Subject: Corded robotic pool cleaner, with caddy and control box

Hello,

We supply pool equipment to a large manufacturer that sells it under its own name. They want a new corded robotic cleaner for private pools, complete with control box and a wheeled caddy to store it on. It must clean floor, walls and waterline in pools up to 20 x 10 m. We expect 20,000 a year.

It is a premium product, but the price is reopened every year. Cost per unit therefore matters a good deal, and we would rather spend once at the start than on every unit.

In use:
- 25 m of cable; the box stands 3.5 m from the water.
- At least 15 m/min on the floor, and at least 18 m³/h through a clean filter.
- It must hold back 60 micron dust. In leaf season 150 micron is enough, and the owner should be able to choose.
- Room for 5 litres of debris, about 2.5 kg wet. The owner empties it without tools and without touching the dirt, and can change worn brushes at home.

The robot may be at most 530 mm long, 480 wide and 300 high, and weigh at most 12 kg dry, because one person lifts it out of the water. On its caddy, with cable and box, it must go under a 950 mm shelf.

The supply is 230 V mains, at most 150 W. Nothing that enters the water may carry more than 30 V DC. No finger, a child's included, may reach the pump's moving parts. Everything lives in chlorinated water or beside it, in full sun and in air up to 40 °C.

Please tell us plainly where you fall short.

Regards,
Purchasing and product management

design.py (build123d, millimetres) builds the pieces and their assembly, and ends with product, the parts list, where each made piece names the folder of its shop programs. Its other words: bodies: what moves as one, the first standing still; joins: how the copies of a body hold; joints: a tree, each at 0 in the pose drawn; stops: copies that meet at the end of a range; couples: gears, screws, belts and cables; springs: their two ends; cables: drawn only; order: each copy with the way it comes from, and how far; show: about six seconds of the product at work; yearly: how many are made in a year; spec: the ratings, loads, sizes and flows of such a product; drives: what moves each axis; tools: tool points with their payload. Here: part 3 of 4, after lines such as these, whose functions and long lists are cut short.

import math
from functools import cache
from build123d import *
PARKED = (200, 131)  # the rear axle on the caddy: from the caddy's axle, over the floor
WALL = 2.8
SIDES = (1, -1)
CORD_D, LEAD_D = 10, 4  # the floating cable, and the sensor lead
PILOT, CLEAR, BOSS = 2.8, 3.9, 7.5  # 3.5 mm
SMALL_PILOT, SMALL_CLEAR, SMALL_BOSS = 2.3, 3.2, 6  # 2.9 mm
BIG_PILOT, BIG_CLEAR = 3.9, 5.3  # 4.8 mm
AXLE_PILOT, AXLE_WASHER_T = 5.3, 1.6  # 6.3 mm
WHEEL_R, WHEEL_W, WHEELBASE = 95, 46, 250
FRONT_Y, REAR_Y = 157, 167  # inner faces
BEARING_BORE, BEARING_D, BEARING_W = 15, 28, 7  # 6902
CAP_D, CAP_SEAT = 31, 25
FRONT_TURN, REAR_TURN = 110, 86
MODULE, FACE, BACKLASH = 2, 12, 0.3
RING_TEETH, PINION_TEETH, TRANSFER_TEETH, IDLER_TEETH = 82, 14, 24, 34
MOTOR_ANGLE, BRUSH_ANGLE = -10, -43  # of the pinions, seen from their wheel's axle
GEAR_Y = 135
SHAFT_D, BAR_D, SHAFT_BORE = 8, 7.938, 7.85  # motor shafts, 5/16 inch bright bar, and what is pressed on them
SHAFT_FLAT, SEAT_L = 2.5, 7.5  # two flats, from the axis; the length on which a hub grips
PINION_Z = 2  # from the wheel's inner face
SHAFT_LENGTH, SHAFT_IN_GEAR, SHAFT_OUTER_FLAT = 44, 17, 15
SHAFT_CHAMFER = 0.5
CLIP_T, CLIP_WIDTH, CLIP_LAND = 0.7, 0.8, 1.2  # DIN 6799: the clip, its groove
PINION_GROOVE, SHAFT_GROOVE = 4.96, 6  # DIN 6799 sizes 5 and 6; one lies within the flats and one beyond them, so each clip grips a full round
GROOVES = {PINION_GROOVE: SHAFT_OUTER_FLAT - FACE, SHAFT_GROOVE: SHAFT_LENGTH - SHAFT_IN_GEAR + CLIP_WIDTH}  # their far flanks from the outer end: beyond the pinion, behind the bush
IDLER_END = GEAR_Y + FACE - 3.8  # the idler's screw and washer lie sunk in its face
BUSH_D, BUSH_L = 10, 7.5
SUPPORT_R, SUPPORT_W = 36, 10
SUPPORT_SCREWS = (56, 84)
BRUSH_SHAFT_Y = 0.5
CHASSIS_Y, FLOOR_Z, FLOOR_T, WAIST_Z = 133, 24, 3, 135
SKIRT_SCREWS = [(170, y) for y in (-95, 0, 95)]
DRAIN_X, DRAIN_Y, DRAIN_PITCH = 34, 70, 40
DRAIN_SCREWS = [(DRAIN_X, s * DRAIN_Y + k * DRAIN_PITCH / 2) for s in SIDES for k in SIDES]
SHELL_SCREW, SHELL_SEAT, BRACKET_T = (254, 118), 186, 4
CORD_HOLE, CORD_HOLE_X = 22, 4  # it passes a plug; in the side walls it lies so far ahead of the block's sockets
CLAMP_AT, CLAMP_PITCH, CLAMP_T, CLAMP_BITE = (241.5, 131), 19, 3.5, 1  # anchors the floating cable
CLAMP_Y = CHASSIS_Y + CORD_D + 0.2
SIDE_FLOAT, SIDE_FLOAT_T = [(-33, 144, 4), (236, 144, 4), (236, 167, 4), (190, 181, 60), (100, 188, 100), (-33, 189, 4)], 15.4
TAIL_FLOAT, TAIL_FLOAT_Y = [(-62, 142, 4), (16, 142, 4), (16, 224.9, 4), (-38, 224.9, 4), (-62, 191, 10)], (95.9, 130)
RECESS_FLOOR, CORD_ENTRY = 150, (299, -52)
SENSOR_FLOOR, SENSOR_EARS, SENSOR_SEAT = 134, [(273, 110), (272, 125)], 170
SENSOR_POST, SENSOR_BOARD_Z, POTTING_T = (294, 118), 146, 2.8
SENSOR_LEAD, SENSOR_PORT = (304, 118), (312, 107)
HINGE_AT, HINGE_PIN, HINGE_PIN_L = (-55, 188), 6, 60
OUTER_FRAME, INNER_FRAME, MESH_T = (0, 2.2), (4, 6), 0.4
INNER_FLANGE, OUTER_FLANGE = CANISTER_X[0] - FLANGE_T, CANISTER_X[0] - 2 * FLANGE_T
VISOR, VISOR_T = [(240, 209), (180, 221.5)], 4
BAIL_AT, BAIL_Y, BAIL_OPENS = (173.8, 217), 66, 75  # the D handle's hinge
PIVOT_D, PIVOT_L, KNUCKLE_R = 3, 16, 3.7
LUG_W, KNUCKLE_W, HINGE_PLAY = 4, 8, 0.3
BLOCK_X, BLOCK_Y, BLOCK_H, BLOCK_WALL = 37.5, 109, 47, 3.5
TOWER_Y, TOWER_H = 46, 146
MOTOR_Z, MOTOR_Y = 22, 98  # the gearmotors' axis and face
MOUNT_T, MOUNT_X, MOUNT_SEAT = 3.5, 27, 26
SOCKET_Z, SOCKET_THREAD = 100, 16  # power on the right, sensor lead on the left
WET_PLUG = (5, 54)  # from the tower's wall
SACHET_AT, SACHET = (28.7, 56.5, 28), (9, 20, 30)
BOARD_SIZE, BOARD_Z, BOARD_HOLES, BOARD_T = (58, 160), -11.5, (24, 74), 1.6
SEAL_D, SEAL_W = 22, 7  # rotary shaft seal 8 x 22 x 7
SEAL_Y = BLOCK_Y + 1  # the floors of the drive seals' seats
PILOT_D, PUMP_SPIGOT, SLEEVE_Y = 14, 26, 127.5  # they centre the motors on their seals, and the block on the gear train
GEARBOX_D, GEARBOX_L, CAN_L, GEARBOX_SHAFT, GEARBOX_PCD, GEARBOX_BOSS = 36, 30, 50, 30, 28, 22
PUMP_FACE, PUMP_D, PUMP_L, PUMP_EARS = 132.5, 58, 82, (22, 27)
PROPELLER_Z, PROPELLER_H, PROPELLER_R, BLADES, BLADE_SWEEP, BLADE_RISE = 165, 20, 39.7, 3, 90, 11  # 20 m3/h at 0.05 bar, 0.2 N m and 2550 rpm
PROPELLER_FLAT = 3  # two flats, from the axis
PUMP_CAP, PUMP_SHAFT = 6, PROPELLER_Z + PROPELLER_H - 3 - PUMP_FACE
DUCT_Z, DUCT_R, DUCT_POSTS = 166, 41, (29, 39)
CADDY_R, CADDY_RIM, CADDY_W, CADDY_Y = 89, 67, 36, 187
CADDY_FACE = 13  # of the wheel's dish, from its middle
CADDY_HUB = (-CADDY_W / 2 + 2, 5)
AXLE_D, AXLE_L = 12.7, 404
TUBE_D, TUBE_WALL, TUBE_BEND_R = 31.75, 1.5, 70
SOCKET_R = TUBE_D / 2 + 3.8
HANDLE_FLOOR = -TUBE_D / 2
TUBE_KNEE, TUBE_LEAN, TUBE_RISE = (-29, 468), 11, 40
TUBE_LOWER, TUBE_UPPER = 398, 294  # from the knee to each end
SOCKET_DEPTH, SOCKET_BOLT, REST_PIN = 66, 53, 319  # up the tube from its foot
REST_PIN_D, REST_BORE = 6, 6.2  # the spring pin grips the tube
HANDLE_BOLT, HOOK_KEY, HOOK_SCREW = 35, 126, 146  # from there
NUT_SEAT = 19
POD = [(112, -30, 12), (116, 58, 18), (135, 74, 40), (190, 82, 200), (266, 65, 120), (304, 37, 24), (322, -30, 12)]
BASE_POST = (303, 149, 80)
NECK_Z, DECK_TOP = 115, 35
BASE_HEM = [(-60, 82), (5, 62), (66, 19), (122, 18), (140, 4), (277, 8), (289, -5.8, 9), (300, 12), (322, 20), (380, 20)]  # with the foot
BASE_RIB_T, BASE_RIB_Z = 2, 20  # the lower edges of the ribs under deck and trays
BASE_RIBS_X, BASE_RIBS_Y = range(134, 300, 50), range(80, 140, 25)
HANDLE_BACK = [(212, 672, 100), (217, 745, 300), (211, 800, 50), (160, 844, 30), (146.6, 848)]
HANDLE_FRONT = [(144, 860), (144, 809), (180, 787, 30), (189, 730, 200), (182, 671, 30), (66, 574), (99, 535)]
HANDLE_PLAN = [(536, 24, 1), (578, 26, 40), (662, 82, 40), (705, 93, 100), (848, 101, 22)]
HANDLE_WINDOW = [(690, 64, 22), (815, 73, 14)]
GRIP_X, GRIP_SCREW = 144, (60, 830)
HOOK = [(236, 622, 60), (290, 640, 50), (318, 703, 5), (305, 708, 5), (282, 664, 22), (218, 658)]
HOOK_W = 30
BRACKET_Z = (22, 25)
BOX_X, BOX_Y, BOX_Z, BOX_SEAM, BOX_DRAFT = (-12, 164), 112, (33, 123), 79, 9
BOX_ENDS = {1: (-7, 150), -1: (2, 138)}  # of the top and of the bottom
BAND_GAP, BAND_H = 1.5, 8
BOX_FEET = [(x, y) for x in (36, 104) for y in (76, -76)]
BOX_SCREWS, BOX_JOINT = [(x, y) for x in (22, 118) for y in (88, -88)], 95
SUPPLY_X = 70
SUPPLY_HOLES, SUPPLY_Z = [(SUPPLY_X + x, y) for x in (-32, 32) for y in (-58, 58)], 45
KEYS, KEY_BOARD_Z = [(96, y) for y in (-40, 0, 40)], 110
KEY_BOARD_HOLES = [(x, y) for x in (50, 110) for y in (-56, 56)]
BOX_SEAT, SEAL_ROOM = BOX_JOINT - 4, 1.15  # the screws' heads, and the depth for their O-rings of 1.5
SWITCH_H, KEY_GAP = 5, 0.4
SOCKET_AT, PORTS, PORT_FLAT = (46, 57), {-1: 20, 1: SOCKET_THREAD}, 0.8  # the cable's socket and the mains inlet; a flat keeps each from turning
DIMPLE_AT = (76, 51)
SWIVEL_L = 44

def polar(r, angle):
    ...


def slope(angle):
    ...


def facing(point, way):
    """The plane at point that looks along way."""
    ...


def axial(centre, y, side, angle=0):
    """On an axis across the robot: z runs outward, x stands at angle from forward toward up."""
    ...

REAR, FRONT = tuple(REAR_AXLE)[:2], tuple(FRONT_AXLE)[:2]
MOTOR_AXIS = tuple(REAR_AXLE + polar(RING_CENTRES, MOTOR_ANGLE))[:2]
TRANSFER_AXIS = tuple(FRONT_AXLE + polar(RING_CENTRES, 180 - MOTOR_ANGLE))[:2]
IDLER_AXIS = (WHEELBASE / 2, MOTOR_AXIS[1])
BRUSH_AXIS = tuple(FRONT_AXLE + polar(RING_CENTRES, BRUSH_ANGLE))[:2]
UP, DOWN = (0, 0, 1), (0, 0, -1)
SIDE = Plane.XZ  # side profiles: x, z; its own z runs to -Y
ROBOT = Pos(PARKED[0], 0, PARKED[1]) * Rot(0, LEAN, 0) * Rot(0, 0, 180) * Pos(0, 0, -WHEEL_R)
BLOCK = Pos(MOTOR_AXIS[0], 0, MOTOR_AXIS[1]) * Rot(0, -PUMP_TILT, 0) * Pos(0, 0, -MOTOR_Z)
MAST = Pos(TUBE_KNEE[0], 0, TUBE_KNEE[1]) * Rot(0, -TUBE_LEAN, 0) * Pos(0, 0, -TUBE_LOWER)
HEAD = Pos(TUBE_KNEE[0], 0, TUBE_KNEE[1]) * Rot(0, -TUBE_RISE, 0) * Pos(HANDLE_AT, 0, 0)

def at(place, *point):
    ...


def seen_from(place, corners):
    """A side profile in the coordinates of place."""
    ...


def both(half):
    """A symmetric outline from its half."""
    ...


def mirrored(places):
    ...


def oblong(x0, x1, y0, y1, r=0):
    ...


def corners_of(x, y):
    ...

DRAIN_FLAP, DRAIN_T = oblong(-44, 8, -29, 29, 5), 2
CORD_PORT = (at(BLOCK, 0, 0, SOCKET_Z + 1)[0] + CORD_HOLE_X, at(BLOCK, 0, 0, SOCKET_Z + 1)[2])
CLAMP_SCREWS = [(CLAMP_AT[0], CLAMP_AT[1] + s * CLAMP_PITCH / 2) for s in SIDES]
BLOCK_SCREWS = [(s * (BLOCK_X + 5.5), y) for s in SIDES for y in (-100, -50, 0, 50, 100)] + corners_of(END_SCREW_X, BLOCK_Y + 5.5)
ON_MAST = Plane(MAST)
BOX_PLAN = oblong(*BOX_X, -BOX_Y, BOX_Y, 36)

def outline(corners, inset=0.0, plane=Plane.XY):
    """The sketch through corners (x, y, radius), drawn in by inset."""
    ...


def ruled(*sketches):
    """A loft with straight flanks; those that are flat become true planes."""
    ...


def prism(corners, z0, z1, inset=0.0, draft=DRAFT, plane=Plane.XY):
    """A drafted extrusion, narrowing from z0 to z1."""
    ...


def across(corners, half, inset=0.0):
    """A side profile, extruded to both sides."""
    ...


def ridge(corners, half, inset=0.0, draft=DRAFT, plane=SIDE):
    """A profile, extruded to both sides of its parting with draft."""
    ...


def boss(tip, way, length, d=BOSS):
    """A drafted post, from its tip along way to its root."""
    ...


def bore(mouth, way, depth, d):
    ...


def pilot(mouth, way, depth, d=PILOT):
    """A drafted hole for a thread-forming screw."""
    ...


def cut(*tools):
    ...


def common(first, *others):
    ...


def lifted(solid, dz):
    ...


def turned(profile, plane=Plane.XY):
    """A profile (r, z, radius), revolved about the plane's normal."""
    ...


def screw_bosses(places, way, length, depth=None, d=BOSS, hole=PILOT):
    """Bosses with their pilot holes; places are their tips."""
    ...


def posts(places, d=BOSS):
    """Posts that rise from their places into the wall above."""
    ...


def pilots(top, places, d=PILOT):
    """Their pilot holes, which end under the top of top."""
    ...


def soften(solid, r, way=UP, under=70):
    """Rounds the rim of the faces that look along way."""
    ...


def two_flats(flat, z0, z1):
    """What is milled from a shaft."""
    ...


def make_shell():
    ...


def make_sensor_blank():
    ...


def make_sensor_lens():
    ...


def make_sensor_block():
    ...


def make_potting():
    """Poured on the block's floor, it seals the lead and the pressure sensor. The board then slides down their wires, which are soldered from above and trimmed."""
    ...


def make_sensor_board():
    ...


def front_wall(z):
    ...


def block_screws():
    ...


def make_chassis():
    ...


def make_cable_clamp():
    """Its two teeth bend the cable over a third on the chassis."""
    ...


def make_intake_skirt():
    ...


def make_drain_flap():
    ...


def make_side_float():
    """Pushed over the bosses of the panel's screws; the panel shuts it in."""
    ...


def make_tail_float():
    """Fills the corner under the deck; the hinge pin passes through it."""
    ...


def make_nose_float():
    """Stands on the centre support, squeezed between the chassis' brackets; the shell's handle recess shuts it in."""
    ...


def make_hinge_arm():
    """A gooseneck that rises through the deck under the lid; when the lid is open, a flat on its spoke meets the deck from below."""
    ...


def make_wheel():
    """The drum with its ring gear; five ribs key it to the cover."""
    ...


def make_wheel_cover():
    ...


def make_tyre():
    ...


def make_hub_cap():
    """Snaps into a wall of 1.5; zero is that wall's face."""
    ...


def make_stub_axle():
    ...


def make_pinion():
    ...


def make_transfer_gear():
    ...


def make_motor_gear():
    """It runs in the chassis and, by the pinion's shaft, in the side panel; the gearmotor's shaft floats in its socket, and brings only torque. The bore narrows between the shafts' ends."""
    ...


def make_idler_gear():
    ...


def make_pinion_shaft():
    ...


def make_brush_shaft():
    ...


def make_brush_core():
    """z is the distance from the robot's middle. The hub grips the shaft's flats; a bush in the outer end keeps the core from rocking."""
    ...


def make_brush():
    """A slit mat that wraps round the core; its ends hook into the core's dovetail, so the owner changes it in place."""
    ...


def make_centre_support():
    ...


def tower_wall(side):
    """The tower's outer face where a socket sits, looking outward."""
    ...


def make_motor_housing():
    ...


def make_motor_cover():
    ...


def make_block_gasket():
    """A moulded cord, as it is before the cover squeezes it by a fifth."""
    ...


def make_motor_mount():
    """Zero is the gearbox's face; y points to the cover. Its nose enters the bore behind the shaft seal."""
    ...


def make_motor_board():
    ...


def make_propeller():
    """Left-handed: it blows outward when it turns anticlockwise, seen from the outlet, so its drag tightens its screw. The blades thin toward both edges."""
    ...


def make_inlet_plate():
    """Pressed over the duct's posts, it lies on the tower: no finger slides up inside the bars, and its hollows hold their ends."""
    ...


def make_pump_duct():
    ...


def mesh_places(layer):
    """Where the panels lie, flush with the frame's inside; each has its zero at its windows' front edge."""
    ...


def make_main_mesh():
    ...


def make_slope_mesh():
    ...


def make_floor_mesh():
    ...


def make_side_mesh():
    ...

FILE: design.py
def make_canister_handle():
    """It lies flat under the lid, and folds up until its front edge meets the main filter's keeper."""
    (x, z), top, r, turn = BAIL_AT, VISOR[1][1], KNUCKLE_R - 0.3, math.radians(BAIL_OPENS)
    front = x - ((top - z) * math.sin(turn) - (INNER_FLANGE - x)) / math.cos(turn)
    wide = BAIL_Y + HINGE_PLAY + LUG_W
    plan = [(front, BAIL_Y), (x - 4.3, BAIL_Y), (x - 4.3, wide), (146, BAIL_Y, 20), (114, 32, 36)]
    barrel = [(x + r, z - r, r - 0.1), (x + r - 0.1, z + 2.45, r - 0.1), (front, top), (front - 2, top), (x - r - 0.1, z), (x - r, z - r, r - 0.1)]
    with BuildPart() as handle:
        add(prism(both(plan), top, top - VISOR_T))
        cut(prism(both([(x + 5, 21), (162, 21, 1), (162, 46, 4), (146, 42, 14), (129, 18, 22)]), top - VISOR_T, top, -0.05))
        add([common(across(barrel, BAIL_Y + 1), ridge(oblong(x - 9, x + 9, s * (BAIL_Y - PIVOT_L + 2), s * (BAIL_Y - 0.05)), 6, plane=Plane.XY.offset(z))) for s in SIDES])
        cut(*[bore((x, s * BAIL_Y, z), (0, -s, 0), PIVOT_L - LUG_W, PIVOT_D - 0.08) for s in SIDES])
    return handle.part


# ---------------------------------------------------------------- Caddy


def mast_plan(corners, z):
    """A plan that has these x at the height z, for an extrusion along the tube."""
    return [(at(MAST.inverse(), c[0], 0, z)[0], *c[1:]) for c in corners]


def base_part(plan, z, top, inset):
    """A plan at the height z, drawn along the tube, under a side profile."""
    return common(prism(mast_plan(plan, z), -150, 110, inset - 1.5, 0.8, ON_MAST), top)


def base_rail(y0, y1, inset):
    """An arched rail beside a wheel tray."""
    middle, half = (y0 + y1) / 2, abs(y1 - y0) / 2
    arch = across(POD, half + 1.2 - inset, inset)
    arch = arch.fillet(half - inset, arch.edges().filter_by(Axis.Y, reverse=True))
    return base_part(oblong(60, 400, y0, y1), 40, Pos(0, middle, 0) * arch, inset)


def base_well(inset):
    """The oval hollow in the neck, where the robot's water runs off."""
    return prism(oblong(68, 104, -26, 26, 17), 125, 98 + inset, inset, 16)


@cache
def base_body(inset):
    """Axle beam, neck, deck, wheel trays between rails, and two posts beside the robot's tail."""
    beam = base_part(oblong(-60, 80, -167, 167), 90, across([(-21, 20), (-19, 107, 14), (22, 107, 14), (44, 20)], 180, inset), inset)
    neck = ruled(outline(oblong(-8, 140, -158, 158, 20), inset * 1.3, Plane.XY.offset(10)), outline(oblong(16, 112, -44, 44, 20), inset * 1.3, Plane.XY.offset(NECK_Z - inset)))
    deck = soften(prism(both([(356, 0, 260), (316, 158, 20), (100, 158)]), -2, DECK_TOP - inset, inset, 13), 14 - inset, UP, 5)
    parts = [beam, deck]
    for s in SIDES:
        post = turned([(0, -100), (13.4 - inset, -100), (12.2 - inset, -inset, 11 - inset), (0, -inset)], facing((BASE_POST[0], s * BASE_POST[1], BASE_POST[2]), ON_MAST.z_dir))
        tray = prism([(122, -4), (124, PARKED[1] - WHEEL_R, 6), (292, PARKED[1] - WHEEL_R, 10), (306, -4)], -s * 154, -s * 224, inset, 0, SIDE)
        parts += [post, tray, base_rail(s * 215.5, s * 232, inset), base_rail(s * 144, s * 164, inset)]
    return neck.fuse(*parts).cut(base_well(-inset))


def under_base(rise=0.0):
    return across(BASE_HEM + [(420, 20), (420, -100), (-100, -100), (-100, 82)], 280, -rise)


def base_ribs():
    """Cross ribs tie trays and rails to the deck, and long ribs carry the deck into the neck."""
    half = BASE_RIB_T / 2
    side = across([(40, 62), (110, BASE_RIB_Z), (380, BASE_RIB_Z), (380, 130), (20, 130)], 240)
    cross = [prism(oblong(-half, half, -240, 240), -1, 110, draft=-0.55, plane=Plane((x, 0, BASE_RIB_Z), ON_MAST.x_dir, ON_MAST.z_dir)) for x in BASE_RIBS_X]
    along = [prism(oblong(0, 370, s * y - half, s * y + half), BASE_RIB_Z - 1, 120, draft=-0.6) for y in BASE_RIBS_Y for s in SIDES]
    return [common(rib, base_body(1.5), side) for rib in cross + along]


def make_caddy_base():
    with BuildPart() as base:
        add(base_body(0))
        cut(base_body(3), under_base())
        add([turned([(0, -3), (SOCKET_R - 1, -3), (SOCKET_R, 37), (SOCKET_R - 0.3, SOCKET_DEPTH), (0, SOCKET_DEPTH)], ON_MAST),
             prism(oblong(-SOCKET_R - 0.95, SOCKET_R + 0.95, -6.4, 6.4), SOCKET_BOLT - 25, SOCKET_BOLT + 7, plane=ON_MAST).cut(base_body(1.5)),  # pads for the bolt
             *[boss((0, s * (CADDY_Y - CADDY_W / 2 + 1.5), CADDY_R), (0, -s, 0), 5.5, 19) for s in SIDES]])
        ribs = [c for s in SIDES for c in (oblong(-18, 130, s * 12.4, s * 15.6), oblong(-1.6, 1.6, s * 13.5, s * 150))]  # they brace the socket
        add([common(prism(c, 45, -20, draft=0.55, plane=ON_MAST), base_body(1.5)) for c in ribs])
        add(base_ribs())
        cut(turned([(0, -4), (5, -4), (5, 0), (TUBE_D / 2 + 0.05, 0), (TUBE_D / 2 + 0.65, SOCKET_DEPTH - 1), (TUBE_D / 2 + 1.5, SOCKET_DEPTH + 0.1), (0, SOCKET_DEPTH + 0.1)], ON_MAST),
            MAST * bore((-30, 0, SOCKET_BOLT), (1, 0, 0), 60, 6.5), bore((0, -200, CADDY_R), (0, 1, 0), 400, AXLE_D - 0.09))
    return base.part


def tube_path():
    knee = Vector(TUBE_KNEE[0], 0, TUBE_KNEE[1])
    up, on = ON_MAST.z_dir, Plane(HEAD).x_dir
    reach = TUBE_BEND_R * slope((90 + TUBE_LEAN - TUBE_RISE) / 2)
    a, b = knee - up * reach, knee + on * reach
    return Wire([Edge.make_line(knee - up * TUBE_LOWER, a), Edge.make_tangent_arc(a, up, b), Edge.make_line(b, knee + on * TUBE_UPPER)])


def make_caddy_tube():
    with BuildPart() as tube:
        with BuildSketch(ON_MAST):
            Circle(TUBE_D / 2)
            Circle(TUBE_D / 2 - TUBE_WALL, mode=Mode.SUBTRACT)
        sweep(path=tube_path())
        cut(MAST * bore((-20, 0, SOCKET_BOLT), (1, 0, 0), 40, 6.5), MAST * bore((0, -20, REST_PIN), (0, 1, 0), 40, REST_PIN_D))
        cut(HEAD * bore((HANDLE_BOLT, 0, -20), UP, 40, 6.5), HEAD * bore((HOOK_SCREW, 0, -20), UP, 40, 5.5))
    return tube.part


def rest_blade(inset):
    """In the tube's frame, drawn along its x: it reaches between the brushes and cups their centre support."""
    x, _, z = at(MAST.inverse() * ROBOT, BRUSH_AXIS[0], 0, BRUSH_AXIS[1])
    side = across([(5, 258), (20, 259), (46, 281, 6), (x, z), (57, 355, 4), (47, 367, 4), (5, 368)], 30, inset)
    return common(side, prism(oblong(-6.4, 6.4, 200, 450), 10, 80, inset, 0.6, Plane.YZ)).cut(bore((x, -10, z), (0, 1, 0), 20, 2 * (SUPPORT_R + inset)))


def saddle(thicker, x0=-14):
    r = TUBE_D / 2 + thicker
    return prism(both([(r, r, r - 0.05), (x0, r + 0.35)]), 240, 380, draft=0)


def behind_rest(rise=0.0):
    """All on the tube's side of the rest's rim."""
    return across([(25, 250), (10, 257), (-13, 264), (-10, 334), (15, 356), (47, 367.5), (60, 400), (-60, 400), (-60, 200), (25, 200)], 40, -rise)


def make_robot_rest():
    with BuildPart() as rest:
        add([saddle(3.1), rest_blade(0)])
        cut(saddle(0.1, -20), rest_blade(2.8), behind_rest())
        cut(bore((0, -25, REST_PIN), (0, 1, 0), 50, REST_BORE))
    return rest.part


def handle_plan(corners, inset, x0=60, x1=225):
    return prism(both(corners), x0, x1, inset, 0.6, Plane((0, 0, 0), x_dir=UP, z_dir=(1, 0, 0)))


@cache
def handle_back(inset):
    low = [at(HEAD, x, 0, HANDLE_FLOOR - 3)[::2] for x in (-25, 160)]
    return across([low[0], (*low[1], 8), *HANDLE_BACK, (20, 848), (20, low[0][1])], 120, inset)


@cache
def handle_body(inset):
    plan = [(500, 24)] + HANDLE_PLAN[1:]
    solid = common(handle_plan(plan, inset - 1), handle_back(inset)).cut(handle_plan(HANDLE_WINDOW, -inset + 1, 225, 60)).solid()
    back = [e for f in solid.faces() if abs(f.normal_at().Y) < 0.001 and f.normal_at().X > 0.05 for e in f.edges()]
    return solid.fillet(7 - inset, [e for e in back if back.count(e) == 1])


def before_handle(rise=0.0):
    """All on the open side of the handle's rim, and below its lower end."""
    end = [at(HEAD, x, 0, z)[::2] for x, z in ((-2, BRACKET_Z[0]), (-4, 15), (20, -28))]
    top = (*at(HEAD, 155, 0, BRACKET_Z[0])[::2], 30)
    return across(HANDLE_FRONT[:4] + [top, *end, (end[-1][0], 480), (0, 480), (0, 860)], 130, -rise)


def handle_slots():
    """The screws and the hook's key pass the floor at a slant."""
    places = [(at(HEAD, x, 0, HANDLE_FLOOR - 1.5), d) for x, d in ((HANDLE_BOLT, 6.6), (HOOK_KEY, 5.5), (HOOK_SCREW, 5.5))]
    return [prism(oblong(-d / 2, d / 2, z - d * 0.33 - 1.3, z + d * 0.33 + 1.3, 2.2), x + 10, x - 10, -0.15, plane=Plane.YZ) for (x, _, z), d in places]


def make_caddy_handle():
    y, z = GRIP_SCREW
    with BuildPart() as handle:
        add(handle_body(0))
        cut(handle_body(3))
        ribs = [prism(oblong(-110, 110, h - 1.1, h + 1.1), 225, 150, -0.4, 0.55, Plane.YZ) for h in (730, 770)]
        add([common(rib, handle_body(1.5)) for rib in ribs])
        cut(before_handle(), *handle_slots())
        add([common(boss((GRIP_X + 2, s * y, z), (1, 0, 0), 50, 12), handle_back(1.5)) for s in SIDES])
        cut(*[boss((GRIP_X + 5, s * y, z), (1, 0, 0), 60, 7.6) for s in SIDES], *[bore((GRIP_X, s * y, z), (1, 0, 0), 6, CLEAR) for s in SIDES])
    return handle.part


def grip_body(inset):
    plan = oblong(-100, 100, 812, 848, 17)
    solid = prism(plan, GRIP_X, GRIP_X - 21 + inset, inset, 2, Plane.YZ)
    return solid.fillet(14 - inset, solid.faces().sort_by(Axis.X)[0].edges())


def make_handle_grip():
    y, z = GRIP_SCREW
    with BuildPart() as grip:
        add(grip_body(0))
        cut(grip_body(2.6))
        screw_bosses([(GRIP_X + 2, s * y, z) for s in SIDES], (-1, 0, 0), 21.5, 20)
    return grip.part


def make_cable_hook():
    """In the frame of the tube's upper leg."""
    foot, half = HANDLE_FLOOR - 3, HOOK_W / 2
    shape = [(118, foot), (140, foot - 11, 16), *seen_from(HEAD, HOOK), (160.5, foot)]
    with BuildPart() as hook:
        add(ridge(shape, half, draft=0.55))
        cut(*[prism(shape, s * half, s * 1.5, 2.8, 0.7, SIDE) for s in SIDES])
        add(common(bore((HOOK_SCREW, 0, foot - 1), DOWN, 18, 9.6), across(shape, half, 1.5)))
        add(bore((HOOK_KEY, 0, foot - 1), UP, 3.5, 5))  # keeps it from turning
        cut(pilot((HOOK_SCREW, 0, foot + 1), DOWN, 12.7, BIG_PILOT))
    return hook.part


def make_box_bracket():
    """In the frame of the tube's upper leg: it closes the handle's channel and carries the control box."""
    low, top = BRACKET_Z
    plan = both([(152, 24, 3), (144, 62, 6), (112, 85, 8), (26, 85, 8), (-8, 27, 3)])
    with BuildPart() as bracket:
        extrude(outline(plan, 0, Plane.XY.offset(low)), top - low)
        add([prism(oblong(x - 1.3, x + 1.3, -19, 19), low, 4) for x in (HOOK_SCREW - 4, HOOK_SCREW + 4)])
        add(boss((HANDLE_BOLT, 0, 12), UP, low - 12, 24))  # saddle under the nut
        add(prism(oblong(-8, -5, -22, 22), top, 17))
        cut(bore((-10, 0, 0), (1, 0, 0), 200, TUBE_D))
        add([prism(oblong(118, 142, s * 53, s * 56), top, BOX_Z[0] + 5).cut(box_body(-0.4, -1)) for s in SIDES])  # lugs against the box's end
        add([boss((x, y, BOX_Z[0]), DOWN, BOX_Z[0] - top, 12) for x, y in BOX_FEET])
        cut(*[boss((x, y, BOX_Z[0] - 2.5), DOWN, 10, 7.6) for x, y in BOX_FEET], *[bore((x, y, low), UP, 12, CLEAR) for x, y in BOX_FEET])
        cut(boss((HANDLE_BOLT, 0, NUT_SEAT), UP, top, 18), bore((HANDLE_BOLT, 0, 0), UP, top, 6.5), bore((HOOK_SCREW, 0, low), UP, 3, BIG_CLEAR))
    return bracket.part


def caddy_window(inset, z0, z1):
    return prism([(30, 0, 42), (47, -39, 3), (66, 0, 56), (47, 39, 3)], z0, z1, inset, 1.5)


def make_caddy_wheel():
    r, face, (back, nose) = CADDY_RIM, CADDY_FACE, CADDY_HUB
    thrice = lambda solid, turn=0: [Rot(0, 0, turn + 120 * k) * solid for k in range(3)]
    with BuildPart() as wheel:
        add(turned([(0, face - 3), (56, face - 3), (58, face - 1), (r - 3.2, face - 1), (r - 2.8, -15), (r + 2, -15), (r + 2, -13), (r, -13), (r - 0.35, face + 2, 1), (58, face + 2), (56, face), (19, face), (18, face + 2), (0, face + 2)]))
        add(thrice(caddy_window(-2.4, face - 1, -4)))
        cut(*thrice(caddy_window(0, face + 3, -5)))
        add(turned([(0, back), (9, back), (9.3, nose - 3), (16.6, nose - 3), (16.9, face - 1), (0, face - 1)]))
        cut(turned([(0, back), (AXLE_D / 2 + 0.15, back), (AXLE_D / 2 + 0.35, nose), (CAP_SEAT / 2 + 0.2, nose), (CAP_SEAT / 2 + 0.4, face + 0.5), (CAP_SEAT / 2, face + 0.5), (CAP_SEAT / 2, face + 2), (0, face + 2)]))
        cut(*thrice(prism(oblong(26, 52, -5, 5, 4.9), face + 0.1, face - 1.4, draft=50), 60))
    return wheel.part


def make_caddy_tyre():
    r, half = CADDY_R, CADDY_W / 2
    with BuildPart() as tyre:
        add(turned([(CADDY_RIM - 2, -13), (CADDY_RIM + 2, -13), (CADDY_RIM + 2.5, -half, 1), (r - 1, -half, 13), (r, 0), (r - 1, half, 13), (CADDY_RIM + 1.5, half, 1), (CADDY_RIM - 2, 15)]))  # it is stretched on
        groove = prism([(r - 14, half + 2), (r - 12, half - 1.2), (r - 1.8, half - 1.2, 12), (r - 1.6, 4), (r + 2, 2), (r + 2, half + 2)], -1.6, 1.6, draft=0, plane=SIDE)
        cut(*[Rot(0, 0, 9 * k) * Rot(turn, 0, 0) * groove for k in range(40) for turn in (0, 180)])
    return tyre.part


def make_caddy_axle():
    with BuildPart() as axle:
        Cylinder(AXLE_D / 2, AXLE_L)
        chamfer(axle.edges().filter_by(GeomType.CIRCLE), SHAFT_CHAMFER)
    return axle.part


# ---------------------------------------------------------------- Control box, in the frame of the tube's upper leg


@cache
def box_body(inset, way):
    """The upper (way 1) or lower (-1) half."""
    rim, far = BOX_SEAM + way * BAND_GAP, BOX_Z[way > 0] - way * inset
    y = BOX_Y - abs(far - rim) * slope(BOX_DRAFT)
    solid = ruled(outline(BOX_PLAN, inset, Plane.XY.offset(rim)), outline(oblong(*BOX_ENDS[way], -y, y, 32), inset, Plane.XY.offset(far)))
    return soften(solid, (25 if way > 0 else 15) - inset, (0, 0, way), 5)


def box_wall(side):
    """The lower half's side where a connector sits, looking outward."""
    y = BOX_Y - (BOX_SEAM - BAND_GAP - SOCKET_AT[1]) * slope(BOX_DRAFT)
    return Plane((SOCKET_AT[0], side * y, SOCKET_AT[1]), x_dir=(1, 0, 0), z_dir=(0, side, -slope(BOX_DRAFT)))


def box_port(side, length=12):
    """The hole for the cable's socket or the mains inlet."""
    (x, z), r = SOCKET_AT, PORTS[side] / 2 + 0.3
    hole = bore((x, side * (BOX_Y - 10), z + 0.25), (0, side, 0), length, 2 * r)
    return hole.cut(across(oblong(x + r - PORT_FLAT - 0.15, x + r + 1, z - r, z + r), BOX_Y + length))


def box_dimple(length=12):
    """A shallow round hollow beside the socket."""
    return bore((DIMPLE_AT[0], 10 - BOX_Y, DIMPLE_AT[1]), (0, -1, 0), length, 9).cut(box_body(0.8, -1))


def make_box_bottom():
    floor = BOX_Z[0]
    with BuildPart() as bottom:
        add(box_body(0, -1))
        inside = [boss((x, y, SUPPLY_Z), DOWN, 12, SMALL_BOSS) for x, y in SUPPLY_HOLES] + [boss((x, y, floor + 14), DOWN, 14) for x, y in BOX_FEET]
        wells = [boss((x, y, BOX_JOINT), DOWN, 66, 12) for x, y in BOX_SCREWS]
        add([boss((x, y, BOX_JOINT), DOWN, BOX_JOINT - BOX_SEAM + 5, 12) for x, y in BOX_SCREWS])
        cut(box_body(WALL, -1).cut(*inside, *wells), *[box_port(s) for s in SIDES], box_dimple())
        cut(*[pilot((x, y, SUPPLY_Z), DOWN, 10, SMALL_PILOT) for x, y in SUPPLY_HOLES], *[pilot((x, y, floor), UP, 12) for x, y in BOX_FEET],
            *[boss((x, y, BOX_SEAT), DOWN, 66, 7.6) for x, y in BOX_SCREWS], *[bore((x, y, BOX_JOINT), DOWN, deep, d) for x, y in BOX_SCREWS for deep, d in ((5, CLEAR), (SEAL_ROOM, 7.2))])
    return bottom.part


def make_box_top():
    top, screws, board = BOX_Z[1], [(x, y, BOX_JOINT) for x, y in BOX_SCREWS], [(x, y, KEY_BOARD_Z + BOARD_T) for x, y in KEY_BOARD_HOLES]
    with BuildPart() as half:
        add(box_body(0, 1))
        add(prism(oblong(134, 138.4, -60, 60, 1.5), top - 4, top + 0.5, draft=8))  # drip ridge over the keys
        cut(box_body(WALL, 1).cut(*posts(screws, 9), *posts(board, SMALL_BOSS)))
        cut(*pilots(box_body(WALL, 1), screws), *[pilot(p, UP, 9.5, SMALL_PILOT) for p in board], *[bore((x, y, top), DOWN, WALL, 18.4) for x, y in KEYS])
    return half.part


def make_box_band():
    """Seals the halves, and wraps their rims."""
    with BuildPart() as band:
        add(ridge(BOX_PLAN, BAND_H, -2, 5, Plane.XY.offset(BOX_SEAM)))
        cut(*[lifted(box_body(0.05, way), way * 0.3) for way in SIDES], prism(BOX_PLAN, BOX_SEAM - 3, BOX_SEAM + 3, 4.5, 0))
    return band.part


def make_keypad():
    """Translucent, for the lamps; its feet stand on the board and press it to the box."""
    under, board = BOX_Z[1] - WALL, KEY_BOARD_Z + BOARD_T
    with BuildPart() as pad:
        extrude(outline(oblong(KEYS[0][0] - 13, KEYS[0][0] + 10.5, -51, 51, 6), 0, Plane.XY.offset(under)), -1.2)
        for x, y in KEYS:
            add(turned([(0, under - 1), (9.45, under - 1), (9.45, under + WALL), (8.6, under + WALL + 1.2, 1), (0, under + WALL + 1.6)], Plane.XY.shift_origin((x, y, 0))))
            cut(turned([(4.6, under - 2), (7.8, under - 2), (7.6, under + 2.6), (4.8, under + 2.6)], Plane.XY.shift_origin((x, y, 0))))
            add(boss((x, y, board + SWITCH_H + KEY_GAP), UP, 3, 9))
        add([boss((KEYS[0][0] + dx, y, board - 0.3), UP, under - board - 0.5, 3.5) for dx in (-9.5, 7.5) for y in (-46, -20, 20, 46)])
    return pad.part


def make_key_board():
    (x0, y0), (x1, y1) = KEY_BOARD_HOLES[0], KEY_BOARD_HOLES[-1]
    with BuildPart() as board:
        extrude(outline(oblong(x0 - 5, x1 + 5, y0 - 5, y1 + 5, 2)), BOARD_T)
        with Locations(*KEY_BOARD_HOLES):
            Hole(SMALL_CLEAR / 2)
    return board.part


def make_socket_cap():
    """Stretches over the socket's nose; zero is the box's wall."""
    # The tether is a closed loop
    with BuildPart() as cap:
        with BuildSketch(Plane.XY.offset(3)):
            Circle(12.5)
            with PolarLocations(12.3, 16):
                Circle(1.2)
        extrude(amount=13)
        cut(bore((0, 0, 3), UP, 10, 19.4), turned([(3, 17), (3.5, 15), (7, 15), (8, 17)]))
        add(turned([(0, 15.5), (2.8, 15.5), (2.8, 16.4), (1.5, 17.2), (0, 17.2)]))  # stud of the tether
        with BuildSketch(Plane.XY.offset(3)):
            with Locations(Pos(-4, -14) * Rot(0, 0, 50)):
                Ellipse(21, 15)
                Ellipse(18.4, 12.4, mode=Mode.SUBTRACT)
            Circle(11, mode=Mode.SUBTRACT)
        extrude(amount=2)
    return cap.part


# ---------------------------------------------------------------- Bought parts

def tapping_screw(d, length):
    """Pan head, cross recess, for plastics."""
    with BuildPart() as screw:
        add(turned([(0, -length), (0.1 * d, -length), (d / 2, 0.8 * d - length), (d / 2, 0), (0.95 * d, 0), (0.95 * d, 0.48 * d), (0.62 * d, 0.83 * d), (0, 0.83 * d)]))
        with Locations(*[Pos(0, 0, 0.83 * d) * Rot(0, 0, a) for a in (0, 90)]):
            Box(d, 0.2 * d, 0.8 * d, mode=Mode.SUBTRACT)
    return screw.part


def machine_screw(d, length, head_d, head_h, key):
    with BuildPart() as screw:
        add(turned([(0, -length), (0.4 * d, -length), (d / 2, 0.1 * d - length), (d / 2, 0), (head_d / 2, 0), (head_d / 2, 0.3 * head_h), (0.3 * head_d, head_h), (0, head_h)]))
        with BuildSketch(Plane.XY.offset(head_h)):
            RegularPolygon(key / 2, 6, major_radius=False)
        extrude(amount=-0.6 * head_h, mode=Mode.SUBTRACT)
    return screw.part


def ring(inside, outside, thick):
    with BuildPart() as part:
        add(turned(oblong(inside / 2, outside / 2, 0, thick)))
    return part.part


def hexagon_nut(d, flats, thick):
    with BuildPart() as nut:
        with BuildSketch():
            RegularPolygon(flats / 2, 6, major_radius=False)
            Circle(d / 2, mode=Mode.SUBTRACT)
        extrude(amount=thick)
    return nut.part


def make_lock_nut():
    """ISO 7040 M6."""
    with BuildPart() as nut:
        add(hexagon_nut(6, 10, 5.2))
        add(turned([(3, 5.2), (4.7, 5.2), (4, 7), (3, 7)]))
    return nut.part


def make_box_seal():
    """O-ring 3.5 x 1.5."""
    with BuildPart() as seal:
        Torus(2.5, 0.75)
    return seal.part


def make_hand_nut():
    """DIN 466 M6."""
    with BuildPart() as nut:
        add(turned([(3, 0), (6, 0), (6, 7.8), (12, 7.8, 0.6), (12, 13.8, 0.6), (3, 13.8)]))
    return nut.part


def dowel(d, length):
    with BuildPart() as pin:
        Cylinder(d / 2, length, align=(Align.CENTER, Align.CENTER, Align.MIN))
        chamfer(pin.edges().filter_by(GeomType.CIRCLE), d / 10)
    return pin.part


def make_spring_pin():
    """ISO 8752, 6 x 40, as it sits in its hole."""
    r = REST_PIN_D / 2
    with BuildPart() as pin:
        add(turned([(r - 1.2, 0), (r - 0.4, 0), (r, 1.2), (r, 38.8), (r - 0.4, 40), (r - 1.2, 40)]))
        cut(prism(oblong(0, r + 1, -0.4, 0.4), 0, 40, draft=0))
    return pin.part


def flanged_bush(d, outside, length, flange):
    with BuildPart() as bush:
        add(turned([(d / 2 + 0.03, 1 - length), (outside / 2 - 0.3, 1 - length), (outside / 2, 1.6 - length), (outside / 2, 0), (flange / 2, 0), (flange / 2, 1), (d / 2 + 0.03, 1)]))
    return bush.part


def e_clip(groove, outside, mouth):
    """DIN 6799, as it sits in its groove."""
    with BuildPart() as clip:
        with BuildSketch():
            Circle(outside / 2)
            Circle(groove / 2, mode=Mode.SUBTRACT)
            Polygon((0, -mouth / 2), (7, -mouth / 2 - 1), (7, mouth / 2 + 1), (0, mouth / 2), align=None, mode=Mode.SUBTRACT)
        extrude(amount=CLIP_T)
    return clip.part


def make_shaft_seal():
    """8 x 22 x 7; the sprung lip faces the water at +z."""
    r, out = SHAFT_D / 2, SEAL_D / 2
    with BuildPart() as seal:
        add(turned([(out - 0.5, 0), (out, 0.7), (out, SEAL_W - 0.7), (out - 0.5, SEAL_W), (out - 1.9, SEAL_W), (out - 1.9, 2), (r + 2.1, 2), (r + 2.6, 4.6), (r + 2.1, 6.6), (r + 1.6, 6.6), (r, 5), (r + 1.4, 2), (r + 1.5, 0)]))
    return seal.part


def block_socket(pins):
    """M12 with pins, for a hole of 16; an O-ring lies under its hexagon. Zero is the wall."""
    with BuildPart() as socket:
        add(turned([(0, -8), (SOCKET_THREAD / 2, -8), (SOCKET_THREAD / 2, 0), (6, 0), (6, 15), (4.8, 15), (4.8, 6), (0, 6)]))
        add(hexagon_nut(12, 19, 4))
        with Locations((0, 0, 6)):
            with PolarLocations(2.6, 4):
                Cylinder(pins / 2, 7, align=(Align.CENTER, Align.CENTER, Align.MIN))
    return socket.part


def wet_plug(cable):
    """M12, moulded on its cable; zero is the socket's wall."""
    start, end = WET_PLUG
    with BuildPart() as plug:
        add(turned([(6, start), (10, start, 0.8), (10, start + 13, 0.8), (8, start + 13), (8, end - 16), (cable / 2 + 1.5, end), (cable / 2, end), (cable / 2, end - 12), (0, end - 12), (0, 15), (6, 15)]))
    return plug.part


def grommet(cable, sleeve=0):
    """Slit, so that it goes round a cable that has its plug; zero is the wall's face."""
    r, inner = CORD_HOLE / 2, cable / 2
    top = [(inner + 3, 1.5), (inner + 1.5, sleeve), (inner, sleeve)] if sleeve else [(inner + 1, 1.5), (inner, 0.5)]
    with BuildPart() as part:
        add(turned([(inner, -WALL - 0.5), (inner + 1, -WALL - 1.5), (r + 0.5, -WALL - 1.5), (r + 1.5, -WALL), (r + 0.1, -WALL), (r + 0.1, 0), (r + 2.5, 0), (r + 2.5, 1.5, 0.8), *top]))
    return part.part


def make_gearmotor():
    """Planetary, 27 to 1, with the usual 36 mm flange; the short can and long shaft are to order. Zero is the gearbox's face."""
    end = -GEARBOX_L - CAN_L
    with BuildPart() as motor:
        add(turned([(4.1, 2.5), (GEARBOX_BOSS / 2, 2.5), (GEARBOX_BOSS / 2, 0), (GEARBOX_D / 2, 0, 0.4), (GEARBOX_D / 2, -GEARBOX_L), (17.4, -GEARBOX_L), (17.4, -GEARBOX_L - 1), (17.9, -GEARBOX_L - 1), (17.9, end, 1), (5.7, end), (5.7, end - 2), (0, end - 2), (0, -7), (4.1, -7)]))
        with PolarLocations(GEARBOX_PCD / 2, 4, 45):
            Cylinder(1.5, 14, mode=Mode.SUBTRACT)
        with Locations((12, 0, end - 1.5), (-12, 0, end - 1.5)):
            Box(0.5, 3.2, 5)  # terminals
    return motor.part


def make_gearmotor_shaft():
    with BuildPart() as shaft:
        add(turned([(0, -7), (SHAFT_D / 2, -7), (SHAFT_D / 2, GEARBOX_SHAFT - 0.6), (SHAFT_D / 2 - 0.6, GEARBOX_SHAFT), (0, GEARBOX_SHAFT)]))
        cut(*two_flats(SHAFT_FLAT, GEARBOX_SHAFT - 10, GEARBOX_SHAFT + 1))
    return shaft.part


def make_pump_motor():
    """A can on a flanged cap with four ears; zero is the cap's face."""
    with BuildPart() as motor:
        add(turned([(4.1, 2.5), (PUMP_SPIGOT / 2 - 0.4, 2.5), (PUMP_SPIGOT / 2, 2.1), (PUMP_SPIGOT / 2, 0), (31, 0), (31, -PUMP_CAP), (PUMP_D / 2, -PUMP_CAP), (PUMP_D / 2, -PUMP_L, 3), (13, -PUMP_L), (13, -PUMP_L - 5, 1.5), (0, -PUMP_L - 5), (0, -PUMP_L + 4), (24.5, -PUMP_L + 4), (24.5, -14), (4.1, -14)]))
        with BuildSketch():
            with Locations(*corners_of(*PUMP_EARS)):
                Circle(5)
                Circle(CLEAR / 2, mode=Mode.SUBTRACT)
        extrude(amount=-PUMP_CAP)
        with Locations((-20, 6, -PUMP_L - 1.5), (-20, -6, -PUMP_L - 1.5)):
            Box(4.8, 0.8, 5)  # terminals
    return motor.part


def make_pump_rotor():
    """The armature on its 8 mm shaft, which has two flats and is tapped M4."""
    step = PROPELLER_Z - PUMP_FACE
    with BuildPart() as rotor:
        add(turned([(0, -PUMP_L + 4), (4, -PUMP_L + 4), (4, -PUMP_L + 8), (10, -PUMP_L + 8), (10, -PUMP_L + 20), (23.5, -PUMP_L + 20), (23.5, -18), (4, -18), (4, PUMP_SHAFT - 0.5), (3.5, PUMP_SHAFT), (2, PUMP_SHAFT), (2, PUMP_SHAFT - 10), (0, PUMP_SHAFT - 10)]))
        cut(*two_flats(PROPELLER_FLAT, step, PUMP_SHAFT + 1))
    return rotor.part


def make_desiccant():
    with BuildPart() as bag:
        Box(*SACHET)
        fillet(bag.edges(), 3)
    return bag.part


def make_pressure_sensor():
    """A gel-filled capsule whose snout is sealed in the block's floor; zero is that floor."""
    with BuildPart() as sensor:
        add(turned([(0, -2), (1.55, -2), (1.55, 0), (3, 0), (3, 3), (0, 3)]))
    return sensor.part


def make_power_supply():
    """Open frame, 127 x 76; zero is under its board."""
    with BuildPart() as supply:
        Box(76, 127, 1.6, align=(Align.CENTER, Align.CENTER, Align.MIN))
        with Locations((0, 0, 1.6)):
            Box(34, 40, 30, align=(Align.CENTER, Align.CENTER, Align.MIN))  # transformer
            with Locations((28, 0), (-28, 0)):
                Box(10, 84, 28, align=(Align.CENTER, Align.CENTER, Align.MIN))  # heat sinks
            with Locations((8, -38), (-8, 36), (8, 36)):
                Cylinder(7, 26, align=(Align.CENTER, Align.CENTER, Align.MIN))
            with Locations((-8, 58), (-8, -58)):
                Box(18, 7, 10, align=(Align.CENTER, Align.CENTER, Align.MIN))  # headers
        with Locations(*[(x - SUPPLY_X, y) for x, y in SUPPLY_HOLES]):
            Hole(SMALL_CLEAR / 2)
    return supply.part


def panel_connector(d, nose):
    """A thread with a flat, and a flange on the panel's face."""
    r = d / 2
    with BuildPart() as body:
        add(turned([(0, -16), (r - 3, -16), (r - 3, -11), (r, -11), (r, 0), (r + 3.5, 0), (r + 3.5, 3), (r, 3), (r, 3 + nose), (r - 2, 3 + nose), (r - 2, 1), (0, 1)]))
        cut(prism(oblong(r - PORT_FLAT, r + 1, -r, r), -11, 0, draft=0))
    return body.part


def make_cable_socket():
    """The live side: three sunk contacts."""
    with BuildPart() as socket:
        add(panel_connector(PORTS[-1], 9))
        add(bore((0, 0, 1), UP, 10, 12.6))
        cut(*[bore((*polar(4, 120 * k), 11), DOWN, 8, 2.3) for k in range(3)])
    return socket.part


def make_mains_inlet():
    """Smaller than the cable's socket, and with two pins: neither takes the other's plug."""
    with BuildPart() as inlet:
        add(panel_connector(PORTS[1], 8))
        add([bore((0, s * 3, 1), UP, 7, 1.6) for s in SIDES])
    return inlet.part

def make_cable_plug():
    with BuildPart() as plug:
        add(turned([(CORD_D / 2, 0), (6.5, 0), (8, 20), (10, 22), (10, 42), (13, 42, 1), (13, 58, 1), (7.8, 58), (7.8, 62), (6.5, 62), (6.5, 53), (0, 53), (0, 12), (CORD_D / 2, 12)]))
        add([bore((*polar(4, 120 * k), 53), UP, 7.5, 2.2) for k in range(3)])
    return plug.part


def make_swivel_body():
    with BuildPart() as body:
        add(turned([(0, -12), (8.05, -12), (8.05, 0), (15, 0, 1), (15, -24, 12), (7, -38), (6.5, -SWIVEL_L), (CORD_D / 2, -SWIVEL_L), (CORD_D / 2, -30), (0, -30)]))
    return body.part


def make_swivel_rotor():
    with BuildPart() as rotor:
        add(turned([(0, -11.9), (8, -11.9), (8, 0.1), (15, 0.1, 1), (15, 24, 12), (7, 38), (6.5, SWIVEL_L), (CORD_D / 2, SWIVEL_L), (CORD_D / 2, 30), (0, 30)]))
    return rotor.part


# ---------------------------------------------------------------- Where the parts sit

def seats(place, points, way):
    """Screws whose heads look along way."""
    return [place * facing(p, way).location for p in points]


def on_axis(centre, y, angle=0, sides=SIDES):
    return [ROBOT * axial(centre, y, s, angle).location for s in sides]


def from_both_sides(points, y, outward=1):
    return [ROBOT * facing((x, s * y, z), (0, s * outward, 0)).location for s in SIDES for x, z in points]


def meshed(angle, teeth, other):
    """How a gear stands whose mate, at its rear, stands at angle."""
    return 180 + (180 - angle * teeth) / other


RATIO = RING_TEETH / PINION_TEETH
MOTOR_TURN = MOTOR_ANGLE + (REAR_TURN - MOTOR_ANGLE) * RATIO
IDLER_TURN = meshed(MOTOR_TURN, TRANSFER_TEETH, IDLER_TEETH)
TRANSFER_TURN = meshed(IDLER_TURN, IDLER_TEETH, TRANSFER_TEETH)
_free = 180 - MOTOR_ANGLE + (TRANSFER_TURN - 180 + MOTOR_ANGLE) / RATIO
FRONT_STANDS = _free + round((FRONT_TURN - _free) * RING_TEETH / 360) * 360 / RING_TEETH
BRUSH_TURN = BRUSH_ANGLE + (FRONT_STANDS - BRUSH_ANGLE) * RATIO
WHEELS = on_axis(REAR, REAR_Y, REAR_TURN) + on_axis(FRONT, FRONT_Y, FRONT_STANDS)  # left before right, rear before front
STUBS = on_axis(REAR, REAR_Y) + on_axis(FRONT, FRONT_Y)
PINIONS = on_axis(MOTOR_AXIS, REAR_Y + PINION_Z, MOTOR_TURN) + on_axis(TRANSFER_AXIS, FRONT_Y + PINION_Z, TRANSFER_TURN) + on_axis(BRUSH_AXIS, FRONT_Y + PINION_Z, BRUSH_TURN)
PUMP = ROBOT * BLOCK
GEARMOTORS = [PUMP * Plane((0, s * MOTOR_Y, MOTOR_Z), x_dir=(s, 0, 0), z_dir=(0, s, 0)).location for s in SIDES]
SOCKETS = {s: PUMP * tower_wall(s).location for s in SIDES}
GROMMETS = {s: on_axis(CORD_PORT, CHASSIS_Y, sides=[s])[0] for s in SIDES}
CADDY_WHEELS = [axial((0, CADDY_R), CADDY_Y, s, 28).location for s in SIDES]
CONNECTORS, BOX_WALL = [HEAD * box_wall(s).location for s in (-1, 1)], WALL * math.cos(math.radians(BOX_DRAFT))
SLEEVE = ROBOT * Pos(*CORD_ENTRY, RECESS_FLOOR)
MAIN_MESHES, FINE_MESHES = ([ROBOT * place.location for _, place in mesh_places(layer)] for layer in (INNER_FRAME, OUTER_FRAME))
SWIVEL = facing((262, 112, 556), (0.1, 0.3, -0.95)).location  # in the coil
PLUG = facing((246, 152, 586), (0.03, 0.04, -1)).location


if __name__ == "__main__":
    screw, long_screw, short_screw, small_screw = tapping_screw(3.5, 13), tapping_screw(3.5, 16), tapping_screw(3.5, 9.5), tapping_screw(2.9, 9.5)
    axle_screw = tapping_screw(6.3, 19)
    hook_screw, idler_screw, gearbox_screw = tapping_screw(4.8, 55), tapping_screw(4.8, 13), machine_screw(3, 8, 5.7, 1.65, 2)
    wheel, wheel_cover, tyre, hub_cap, stub = make_wheel(), make_wheel_cover(), make_tyre(), make_hub_cap(), make_stub_axle()
    pinion, pinion_shaft, seal = make_pinion(), make_pinion_shaft(), make_shaft_seal()
    pinion_clip, shaft_clip = e_clip(PINION_GROOVE, 11, 4.1), e_clip(SHAFT_GROOVE, 12, 5.2)
    motor_gear, idler, transfer = make_motor_gear(), make_idler_gear(), make_transfer_gear()
    brush, brush_core, brush_shaft = make_brush(), make_brush_core(), make_brush_shaft()
    gearmotor, gearmotor_shaft, mount = make_gearmotor(), make_gearmotor_shaft(), make_motor_mount()
    inner_ring, outer_ring = ring(BEARING_BORE, 19.1, BEARING_W), ring(19.2, BEARING_D, BEARING_W)
    washer, axle_washer, latch_washer, push_nut = ring(5.3, 15, 1.2), ring(6.4, 18, AXLE_WASHER_T), ring(4.3, 12, 1), ring(AXLE_D - 0.09, 24, 1.5)
    bush, centre_bush = flanged_bush(SHAFT_D, BUSH_D, BUSH_L, 15), flanged_bush(6, 8, 4, 12)
    socket_nut, pivot_pin = hexagon_nut(SOCKET_THREAD, 19, 4), dowel(PIVOT_D, PIVOT_L)
    top_mesh, slope_mesh, floor_mesh, side_mesh = make_main_mesh(), make_slope_mesh(), make_floor_mesh(), make_side_mesh()
    arm, hinge_pin, flap = make_hinge_arm(), dowel(HINGE_PIN, HINGE_PIN_L), make_drain_flap()
    caddy_bolt, box_seal, peg_nut = machine_screw(6, 50, 13.6, 3.3, 4), make_box_seal(), ring(4, 9.5, 1.3)
    side_float, tail_float = make_side_float(), make_tail_float()
    caddy_wheel, caddy_tyre = make_caddy_wheel(), make_caddy_tyre()
    assembly = Compound(children=[
        make_caddy_base(),  # Caddy base-1
        Pos(0, 0, CADDY_R) * Rot(90, 0, 0) * make_caddy_axle(),  # Caddy axle-1
        *[place * caddy_wheel for place in CADDY_WHEELS],  # Caddy wheel
        *[place * caddy_tyre for place in CADDY_WHEELS],  # Caddy tyre
        *[place * Pos(0, 0, CADDY_HUB[1] + 0.3) * push_nut for place in CADDY_WHEELS],  # Push nut
        make_caddy_tube(),  # Caddy tube-1
        MAST * facing((SOCKET_R + 0.7, 0, SOCKET_BOLT), (1, 0, 0)).location * caddy_bolt,  # Caddy bolt-1
        HEAD * facing((HANDLE_BOLT, 0, HANDLE_FLOOR - 3), DOWN).location * caddy_bolt,  # Caddy bolt-2
        MAST * facing((-SOCKET_R - 0.7, 0, SOCKET_BOLT), (-1, 0, 0)).location * make_hand_nut(),  # Hand nut-1
        HEAD * Pos(HANDLE_BOLT, 0, NUT_SEAT) * ring(6.4, 12, 1.6),  # Handle washer-1
        HEAD * Pos(HANDLE_BOLT, 0, NUT_SEAT + 1.6) * make_lock_nut(),  # Handle nut-1
        MAST * make_robot_rest(),  # Robot rest-1
        MAST * facing((0, -20, REST_PIN), (0, 1, 0)).location * make_spring_pin(),  # Rest pin-1
        make_caddy_handle(),  # Caddy handle-1
        make_handle_grip(),  # Handle grip-1
        *[place * screw for place in seats(Location(), [(GRIP_X + 5, s * GRIP_SCREW[0], GRIP_SCREW[1]) for s in SIDES], (1, 0, 0))],  # Grip screw
        HEAD * make_cable_hook(),  # Cable hook-1
        HEAD * make_box_bracket(),  # Box bracket-1
        HEAD * Pos(HOOK_SCREW, 0, BRACKET_Z[1]) * hook_screw,  # Hook screw-1
        HEAD * make_box_bottom(),  # Box bottom-1
        HEAD * make_box_top(),  # Box top-1
        HEAD * make_box_band(),  # Box band-1
        HEAD * make_keypad(),  # Keypad-1
        HEAD * Pos(0, 0, KEY_BOARD_Z) * make_key_board(),  # Key board-1
        *[place * small_screw for place in seats(HEAD, [(x, y, KEY_BOARD_Z) for x, y in KEY_BOARD_HOLES], DOWN)],  # Key board screw
        HEAD * Pos(SUPPLY_X, 0, SUPPLY_Z) * make_power_supply(),  # Power supply-1
        *[place * small_screw for place in seats(HEAD, [(x, y, SUPPLY_Z + 1.6) for x, y in SUPPLY_HOLES], UP)],  # Supply screw
        CONNECTORS[0] * make_cable_socket(),  # Cable socket-1
        CONNECTORS[1] * make_mains_inlet(),  # Mains inlet-1
        CONNECTORS[0] * Pos(0, 0, -BOX_WALL - 3.5) * hexagon_nut(PORTS[-1], 23, 3.5),  # Connector nut-1
        CONNECTORS[1] * Pos(0, 0, -BOX_WALL - 4) * socket_nut,  # Socket nut-3
        CONNECTORS[0] * make_socket_cap(),  # Socket cap-1
        *[place * screw for place in seats(HEAD, [(x, y, BOX_SEAT) for x, y in BOX_SCREWS], DOWN)],  # Box screw
        *[HEAD * Pos(x, y, BOX_JOINT - SEAL_ROOM / 2) * box_seal for x, y in BOX_SCREWS],  # Box seal
        *[place * screw for place in seats(HEAD, [(x, y, BOX_Z[0] - 2.5) for x, y in BOX_FEET], DOWN)],  # Bracket screw
        SWIVEL * make_swivel_body(),  # Swivel body-1
        SWIVEL * make_swivel_rotor(),  # Swivel rotor-1
        PLUG * make_cable_plug(),  # Cable plug-1

        ROBOT * make_chassis(),  # Chassis-1
        ROBOT * make_intake_skirt(),  # Intake skirt-1
        *[place * screw for place in seats(ROBOT, [(x, y, FLOOR_Z - 3) for x, y in SKIRT_SCREWS], DOWN)],  # Skirt screw
        *[ROBOT * Pos(DRAIN_X, s * DRAIN_Y, FLOOR_Z - DRAIN_T) * flap for s in SIDES],  # Drain flap
        *[place * screw for place in seats(ROBOT, [(x, y, FLOOR_Z - DRAIN_T) for x, y in DRAIN_SCREWS], DOWN)],  # Flap screw
        ROBOT * make_centre_support(),  # Centre support-1
        *[place * centre_bush for place in on_axis(BRUSH_AXIS, SUPPORT_W / 2)],  # Centre bush
        *[place * screw for place in seats(ROBOT, [(front_wall(z) - FLOOR_T, 0, z) for z in SUPPORT_SCREWS], (-1, 0, 0))],  # Support screw

        PUMP * make_motor_housing(),  # Motor housing-1
        PUMP * make_block_gasket(),  # Block gasket-1
        PUMP * make_motor_cover(),  # Motor cover-1
        *[place * screw for place in seats(PUMP, [(x, y, -BLOCK_WALL) for x, y in BLOCK_SCREWS], DOWN)],  # Cover screw
        PUMP * Pos(0, 0, BOARD_Z) * make_motor_board(),  # Motor board-1
        *[place * small_screw for place in seats(PUMP, [(x, y, BOARD_Z + BOARD_T) for x, y in corners_of(*BOARD_HOLES)], UP)],  # Board screw
        *[place * gearmotor for place in GEARMOTORS],  # Gearmotor
        *[place * gearmotor_shaft for place in on_axis(MOTOR_AXIS, MOTOR_Y, MOTOR_TURN)],  # Gearmotor shaft
        *[place * mount for place in GEARMOTORS],  # Motor mount
        *[place * Pos(*polar(GEARBOX_PCD / 2, 45 + 90 * k), MOUNT_T) * gearbox_screw for place in GEARMOTORS for k in range(4)],  # Gearbox screw
        *[place * long_screw for place in seats(PUMP, [(k * MOUNT_X, s * (MOTOR_Y + 1.5), MOUNT_SEAT - 8.5) for s in SIDES for k in SIDES], DOWN)],  # Mount screw
        PUMP * Pos(0, 0, PUMP_FACE) * make_pump_motor(),  # Pump motor-1
        PUMP * Pos(0, 0, PUMP_FACE) * make_pump_rotor(),  # Pump rotor-1
        *[place * long_screw for place in seats(PUMP, [(x, y, PUMP_FACE - PUMP_CAP) for x, y in corners_of(*PUMP_EARS)], DOWN)],  # Pump screw
        *[place * seal for place in on_axis(MOTOR_AXIS, SEAL_Y) + [PUMP * Pos(0, 0, TOWER_H - SEAL_W - 0.4)]],  # Shaft seal
        PUMP * Pos(SACHET_AT) * make_desiccant(),  # Desiccant-1
        SOCKETS[-1] * block_socket(1.5),  # Power socket-1
        SOCKETS[1] * block_socket(1),  # Sensor socket-1
        SOCKETS[-1] * Pos(0, 0, -BLOCK_WALL - 4) * socket_nut,  # Socket nut-1
        SOCKETS[1] * Pos(0, 0, -BLOCK_WALL - 4) * socket_nut,  # Socket nut-2
        SOCKETS[-1] * wet_plug(CORD_D),  # Power plug-1
        SOCKETS[1] * wet_plug(LEAD_D),  # Sensor plug-1
        GROMMETS[-1] * grommet(CORD_D),  # Cable grommet-1
        GROMMETS[1] * grommet(LEAD_D),  # Lead grommet-1
        SLEEVE * grommet(CORD_D, 28),  # Bend sleeve-1
        ROBOT * make_cable_clamp(),  # Cable clamp-1
        *[place * screw for place in seats(ROBOT, [(x, -CLAMP_Y - CLAMP_T, z) for x, z in CLAMP_SCREWS], (0, -1, 0))],  # Clamp screw
        PUMP * Pos(0, 0, PROPELLER_Z) * make_propeller(),  # Propeller-1
        PUMP * Pos(0, 0, PROPELLER_Z + PROPELLER_H) * machine_screw(4, 10, 7.6, 2.2, 2.5),  # Propeller screw-1
        PUMP * Pos(0, 0, TOWER_H) * make_inlet_plate(),  # Inlet plate-1
        PUMP * make_pump_duct(),  # Pump duct-1
        *[place * screw for place in seats(PUMP, [(x, y, DUCT_Z + 3) for x, y in corners_of(*DUCT_POSTS)], UP)],  # Duct screw
        *[place * long_screw for place in from_both_sides(block_screws(), CHASSIS_Y)],  # Block screw

        *[place * motor_gear for place in on_axis(MOTOR_AXIS, GEAR_Y, MOTOR_TURN)],  # Motor gear
        *[place * idler for place in on_axis(IDLER_AXIS, GEAR_Y, IDLER_TURN)],  # Idler gear
        *[place * washer for place in on_axis(IDLER_AXIS, IDLER_END)],  # Washer
        *[place * idler_screw for place in on_axis(IDLER_AXIS, IDLER_END + 1.2)],  # Idler screw
        *[place * transfer for place in on_axis(TRANSFER_AXIS, GEAR_Y, TRANSFER_TURN)],  # Transfer gear
        *[place * Pos(0, 0, SHAFT_OUTER_FLAT - SHAFT_LENGTH) * pinion_shaft for place in PINIONS[:4]],  # Pinion shaft
        *[place * pinion for place in PINIONS],  # Pinion
        *[place * Pos(0, 0, FACE + 0.05) * pinion_clip for place in PINIONS],  # Pinion clip
        *[place * Pos(0, 0, SHAFT_OUTER_FLAT - GROOVES[SHAFT_GROOVE] + 0.05) * shaft_clip for place in PINIONS],  # Shaft clip
        *[place * brush_shaft for place in on_axis(BRUSH_AXIS, BRUSH_SHAFT_Y, BRUSH_TURN)],  # Brush shaft
        *[place * brush_core for place in on_axis(BRUSH_AXIS, 0, BRUSH_TURN)],  # Brush core
        *[place * brush for place in on_axis(BRUSH_AXIS, 0, BRUSH_TURN)],  # Brush

        ROBOT * make_shell(),  # Shell-1
        *[place * screw for place in seats(ROBOT, mirrored([(*SHELL_SCREW, SHELL_SEAT - BRACKET_T)]), DOWN)],  # Shell screw
        ROBOT * make_nose_float(),  # Nose float-1
        *[ROBOT * Pos(0, s * (CHASSIS_Y + SIDE_FLOAT_T / 2), 0) * side_float for s in SIDES],  # Side float
        *[ROBOT * Pos(0, s * sum(TAIL_FLOAT_Y) / 2, 0) * tail_float for s in SIDES],  # Tail float
        ROBOT * make_sensor_lens(),  # Sensor lens-1
        ROBOT * make_sensor_block(),  # Sensor block-1
        ROBOT * Pos(0, 0, SENSOR_BOARD_Z) * make_sensor_board(),  # Sensor board-1
        ROBOT * Pos(*SENSOR_PORT, SENSOR_FLOOR + 2) * make_pressure_sensor(),  # Pressure sensor-1
        ROBOT * make_potting(),  # Potting-1
        ROBOT * make_sensor_blank(),  # Sensor blank-1
        ROBOT * Pos(*SENSOR_POST, SENSOR_BOARD_Z + BOARD_T) * small_screw,  # Sensor screw-1
